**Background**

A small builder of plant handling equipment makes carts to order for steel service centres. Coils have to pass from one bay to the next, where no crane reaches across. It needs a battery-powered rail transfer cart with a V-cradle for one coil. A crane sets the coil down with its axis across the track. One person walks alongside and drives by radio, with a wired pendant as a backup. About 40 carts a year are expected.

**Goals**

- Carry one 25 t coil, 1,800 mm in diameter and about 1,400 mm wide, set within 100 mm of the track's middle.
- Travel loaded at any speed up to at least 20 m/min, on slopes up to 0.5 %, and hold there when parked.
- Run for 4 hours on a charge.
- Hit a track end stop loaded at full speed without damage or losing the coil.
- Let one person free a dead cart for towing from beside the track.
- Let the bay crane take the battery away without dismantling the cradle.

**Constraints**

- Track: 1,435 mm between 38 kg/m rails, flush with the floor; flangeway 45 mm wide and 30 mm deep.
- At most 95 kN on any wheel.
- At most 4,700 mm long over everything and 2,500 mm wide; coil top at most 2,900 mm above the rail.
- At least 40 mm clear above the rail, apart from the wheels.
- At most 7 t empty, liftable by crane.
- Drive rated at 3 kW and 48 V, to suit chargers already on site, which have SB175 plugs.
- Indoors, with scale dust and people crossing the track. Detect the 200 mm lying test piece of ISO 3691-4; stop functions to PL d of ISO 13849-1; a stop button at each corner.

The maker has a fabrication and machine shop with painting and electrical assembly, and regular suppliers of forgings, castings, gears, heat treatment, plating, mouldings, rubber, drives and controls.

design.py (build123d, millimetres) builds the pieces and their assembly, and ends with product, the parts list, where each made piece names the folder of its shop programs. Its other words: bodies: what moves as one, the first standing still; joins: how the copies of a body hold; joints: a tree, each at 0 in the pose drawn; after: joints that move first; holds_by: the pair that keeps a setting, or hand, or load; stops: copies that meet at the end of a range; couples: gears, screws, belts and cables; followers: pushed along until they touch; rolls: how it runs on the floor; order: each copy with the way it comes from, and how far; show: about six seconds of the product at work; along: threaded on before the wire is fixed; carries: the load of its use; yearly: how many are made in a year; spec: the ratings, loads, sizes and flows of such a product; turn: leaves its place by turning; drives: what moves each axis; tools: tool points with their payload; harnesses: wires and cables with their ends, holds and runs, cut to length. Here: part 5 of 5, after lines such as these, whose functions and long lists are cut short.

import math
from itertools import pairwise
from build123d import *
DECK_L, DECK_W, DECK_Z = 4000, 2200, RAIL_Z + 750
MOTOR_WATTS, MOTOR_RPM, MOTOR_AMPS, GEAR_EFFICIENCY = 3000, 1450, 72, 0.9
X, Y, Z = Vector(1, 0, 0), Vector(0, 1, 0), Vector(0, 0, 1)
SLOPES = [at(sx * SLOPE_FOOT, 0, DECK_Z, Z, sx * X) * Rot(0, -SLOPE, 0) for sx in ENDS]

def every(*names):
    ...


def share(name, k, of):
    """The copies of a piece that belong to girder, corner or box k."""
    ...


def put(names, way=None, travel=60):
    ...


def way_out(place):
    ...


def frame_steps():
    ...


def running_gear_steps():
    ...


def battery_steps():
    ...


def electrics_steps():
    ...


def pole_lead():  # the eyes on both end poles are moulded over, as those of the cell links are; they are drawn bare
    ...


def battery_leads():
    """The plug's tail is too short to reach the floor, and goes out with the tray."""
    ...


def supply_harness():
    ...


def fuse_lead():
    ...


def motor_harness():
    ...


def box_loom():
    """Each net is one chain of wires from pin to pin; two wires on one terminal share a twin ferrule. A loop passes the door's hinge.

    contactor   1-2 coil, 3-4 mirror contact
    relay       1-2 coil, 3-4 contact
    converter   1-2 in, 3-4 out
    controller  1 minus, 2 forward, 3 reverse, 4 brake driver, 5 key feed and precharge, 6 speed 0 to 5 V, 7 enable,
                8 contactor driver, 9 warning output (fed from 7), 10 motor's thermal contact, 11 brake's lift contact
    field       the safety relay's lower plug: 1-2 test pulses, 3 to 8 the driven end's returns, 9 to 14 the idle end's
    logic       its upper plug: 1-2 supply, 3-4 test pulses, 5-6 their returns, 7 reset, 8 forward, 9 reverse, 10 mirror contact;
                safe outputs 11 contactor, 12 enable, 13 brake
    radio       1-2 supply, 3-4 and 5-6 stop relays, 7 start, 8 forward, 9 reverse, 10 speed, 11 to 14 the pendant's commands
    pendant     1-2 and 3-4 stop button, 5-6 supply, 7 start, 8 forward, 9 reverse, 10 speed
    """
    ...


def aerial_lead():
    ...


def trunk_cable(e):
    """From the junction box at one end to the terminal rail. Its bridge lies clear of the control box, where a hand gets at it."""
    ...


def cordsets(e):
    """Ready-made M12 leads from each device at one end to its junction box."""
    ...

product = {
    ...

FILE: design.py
    # 48 V, 35 mm2: 24 cells of 250 Ah > 100 A fuse > SB175 plug > isolator > 80 A fuse > contactor > controller >
    #   motor (72 A; the controller is set to 144 A for seconds).
    # 48 V, 5 A control fuse > key switch > battery gauge, converter and the controller's key feed, which precharges its capacitors.
    # 24 V, 4 A: converter > safety relay (brake 1.7 A, coil 0.5 A, beacons), receiver, pendant and scanners (3.2 A in all).
    # Every stop comes to the safety relay on two channels: each end's stop buttons, limit switch and scanner by its trunk cable, and
    #   the pendant's stop button or the bridging plug in series with the receiver's stop relays. Each channel carries test pulses,
    #   so a short to 24 V, to 0 V or to its twin stops the cart, as do two channels that disagree (ISO 13849-1 category 3).
    # A stop takes away three outputs, each on a wire of its own: the contactor's coil, the controller's enable and the brake's feed.
    #   They come back on the release of the reset button or the handset's start, if the mirror contact shows the contactor open.
    # Scanner and limit switch stop travel toward their own end, so the cart can back away; both directions at once are a stop.
    #   The track's end stop is the final limit: it enters the scanner's field if a limit switch is overrun.
    # The controller returns the coil's current only when it is precharged and has found the tips open; on a fault it lets go.
    # Travel: receiver or pendant > safety relay and controller; speed 0 to 23 m/min, stepless.
    # On a travel command the controller works the beacons (both trunk cables), and 2 s later the brake relay (1.7 A, motor harness).
    #   It drives only while the motor's thermal contact is shut and the brake's lift contact follows the relay.
    # Neither pole of the battery is joined to the frame. There is no encoder; the fan sits on the motor's shaft.
    # Radio handset, pendant, charger and the track's magnets don't ride on the cart, and are left out
    "harnesses": [pole_lead(), battery_leads(), supply_harness(), fuse_lead(), motor_harness(), box_loom(), aerial_lead(),
                  trunk_cable(0), trunk_cable(1), *cordsets(0), *cordsets(1)],
    "order": [*frame_steps(), *running_gear_steps(), *electrics_steps(), *battery_steps(),
              put(["Valley strip-1"], Z, 300), put(every("Liner"), Z, 300),
              *[put(share("Liner screw", e, 2), way_out(slope)) for e, slope in enumerate(SLOPES)]],
    "show": [{"light": True, "seconds": 0.5}, {"move": {"driven wheelset": 270}, "seconds": 3.2},
             {"move": {"driven wheelset": 0}, "seconds": 3.2}],
    "spec": {"size": [None, DECK_W, None], "grams": 6200000, "volts": 48, "watts": MOTOR_WATTS, "run_hours": 4},
}
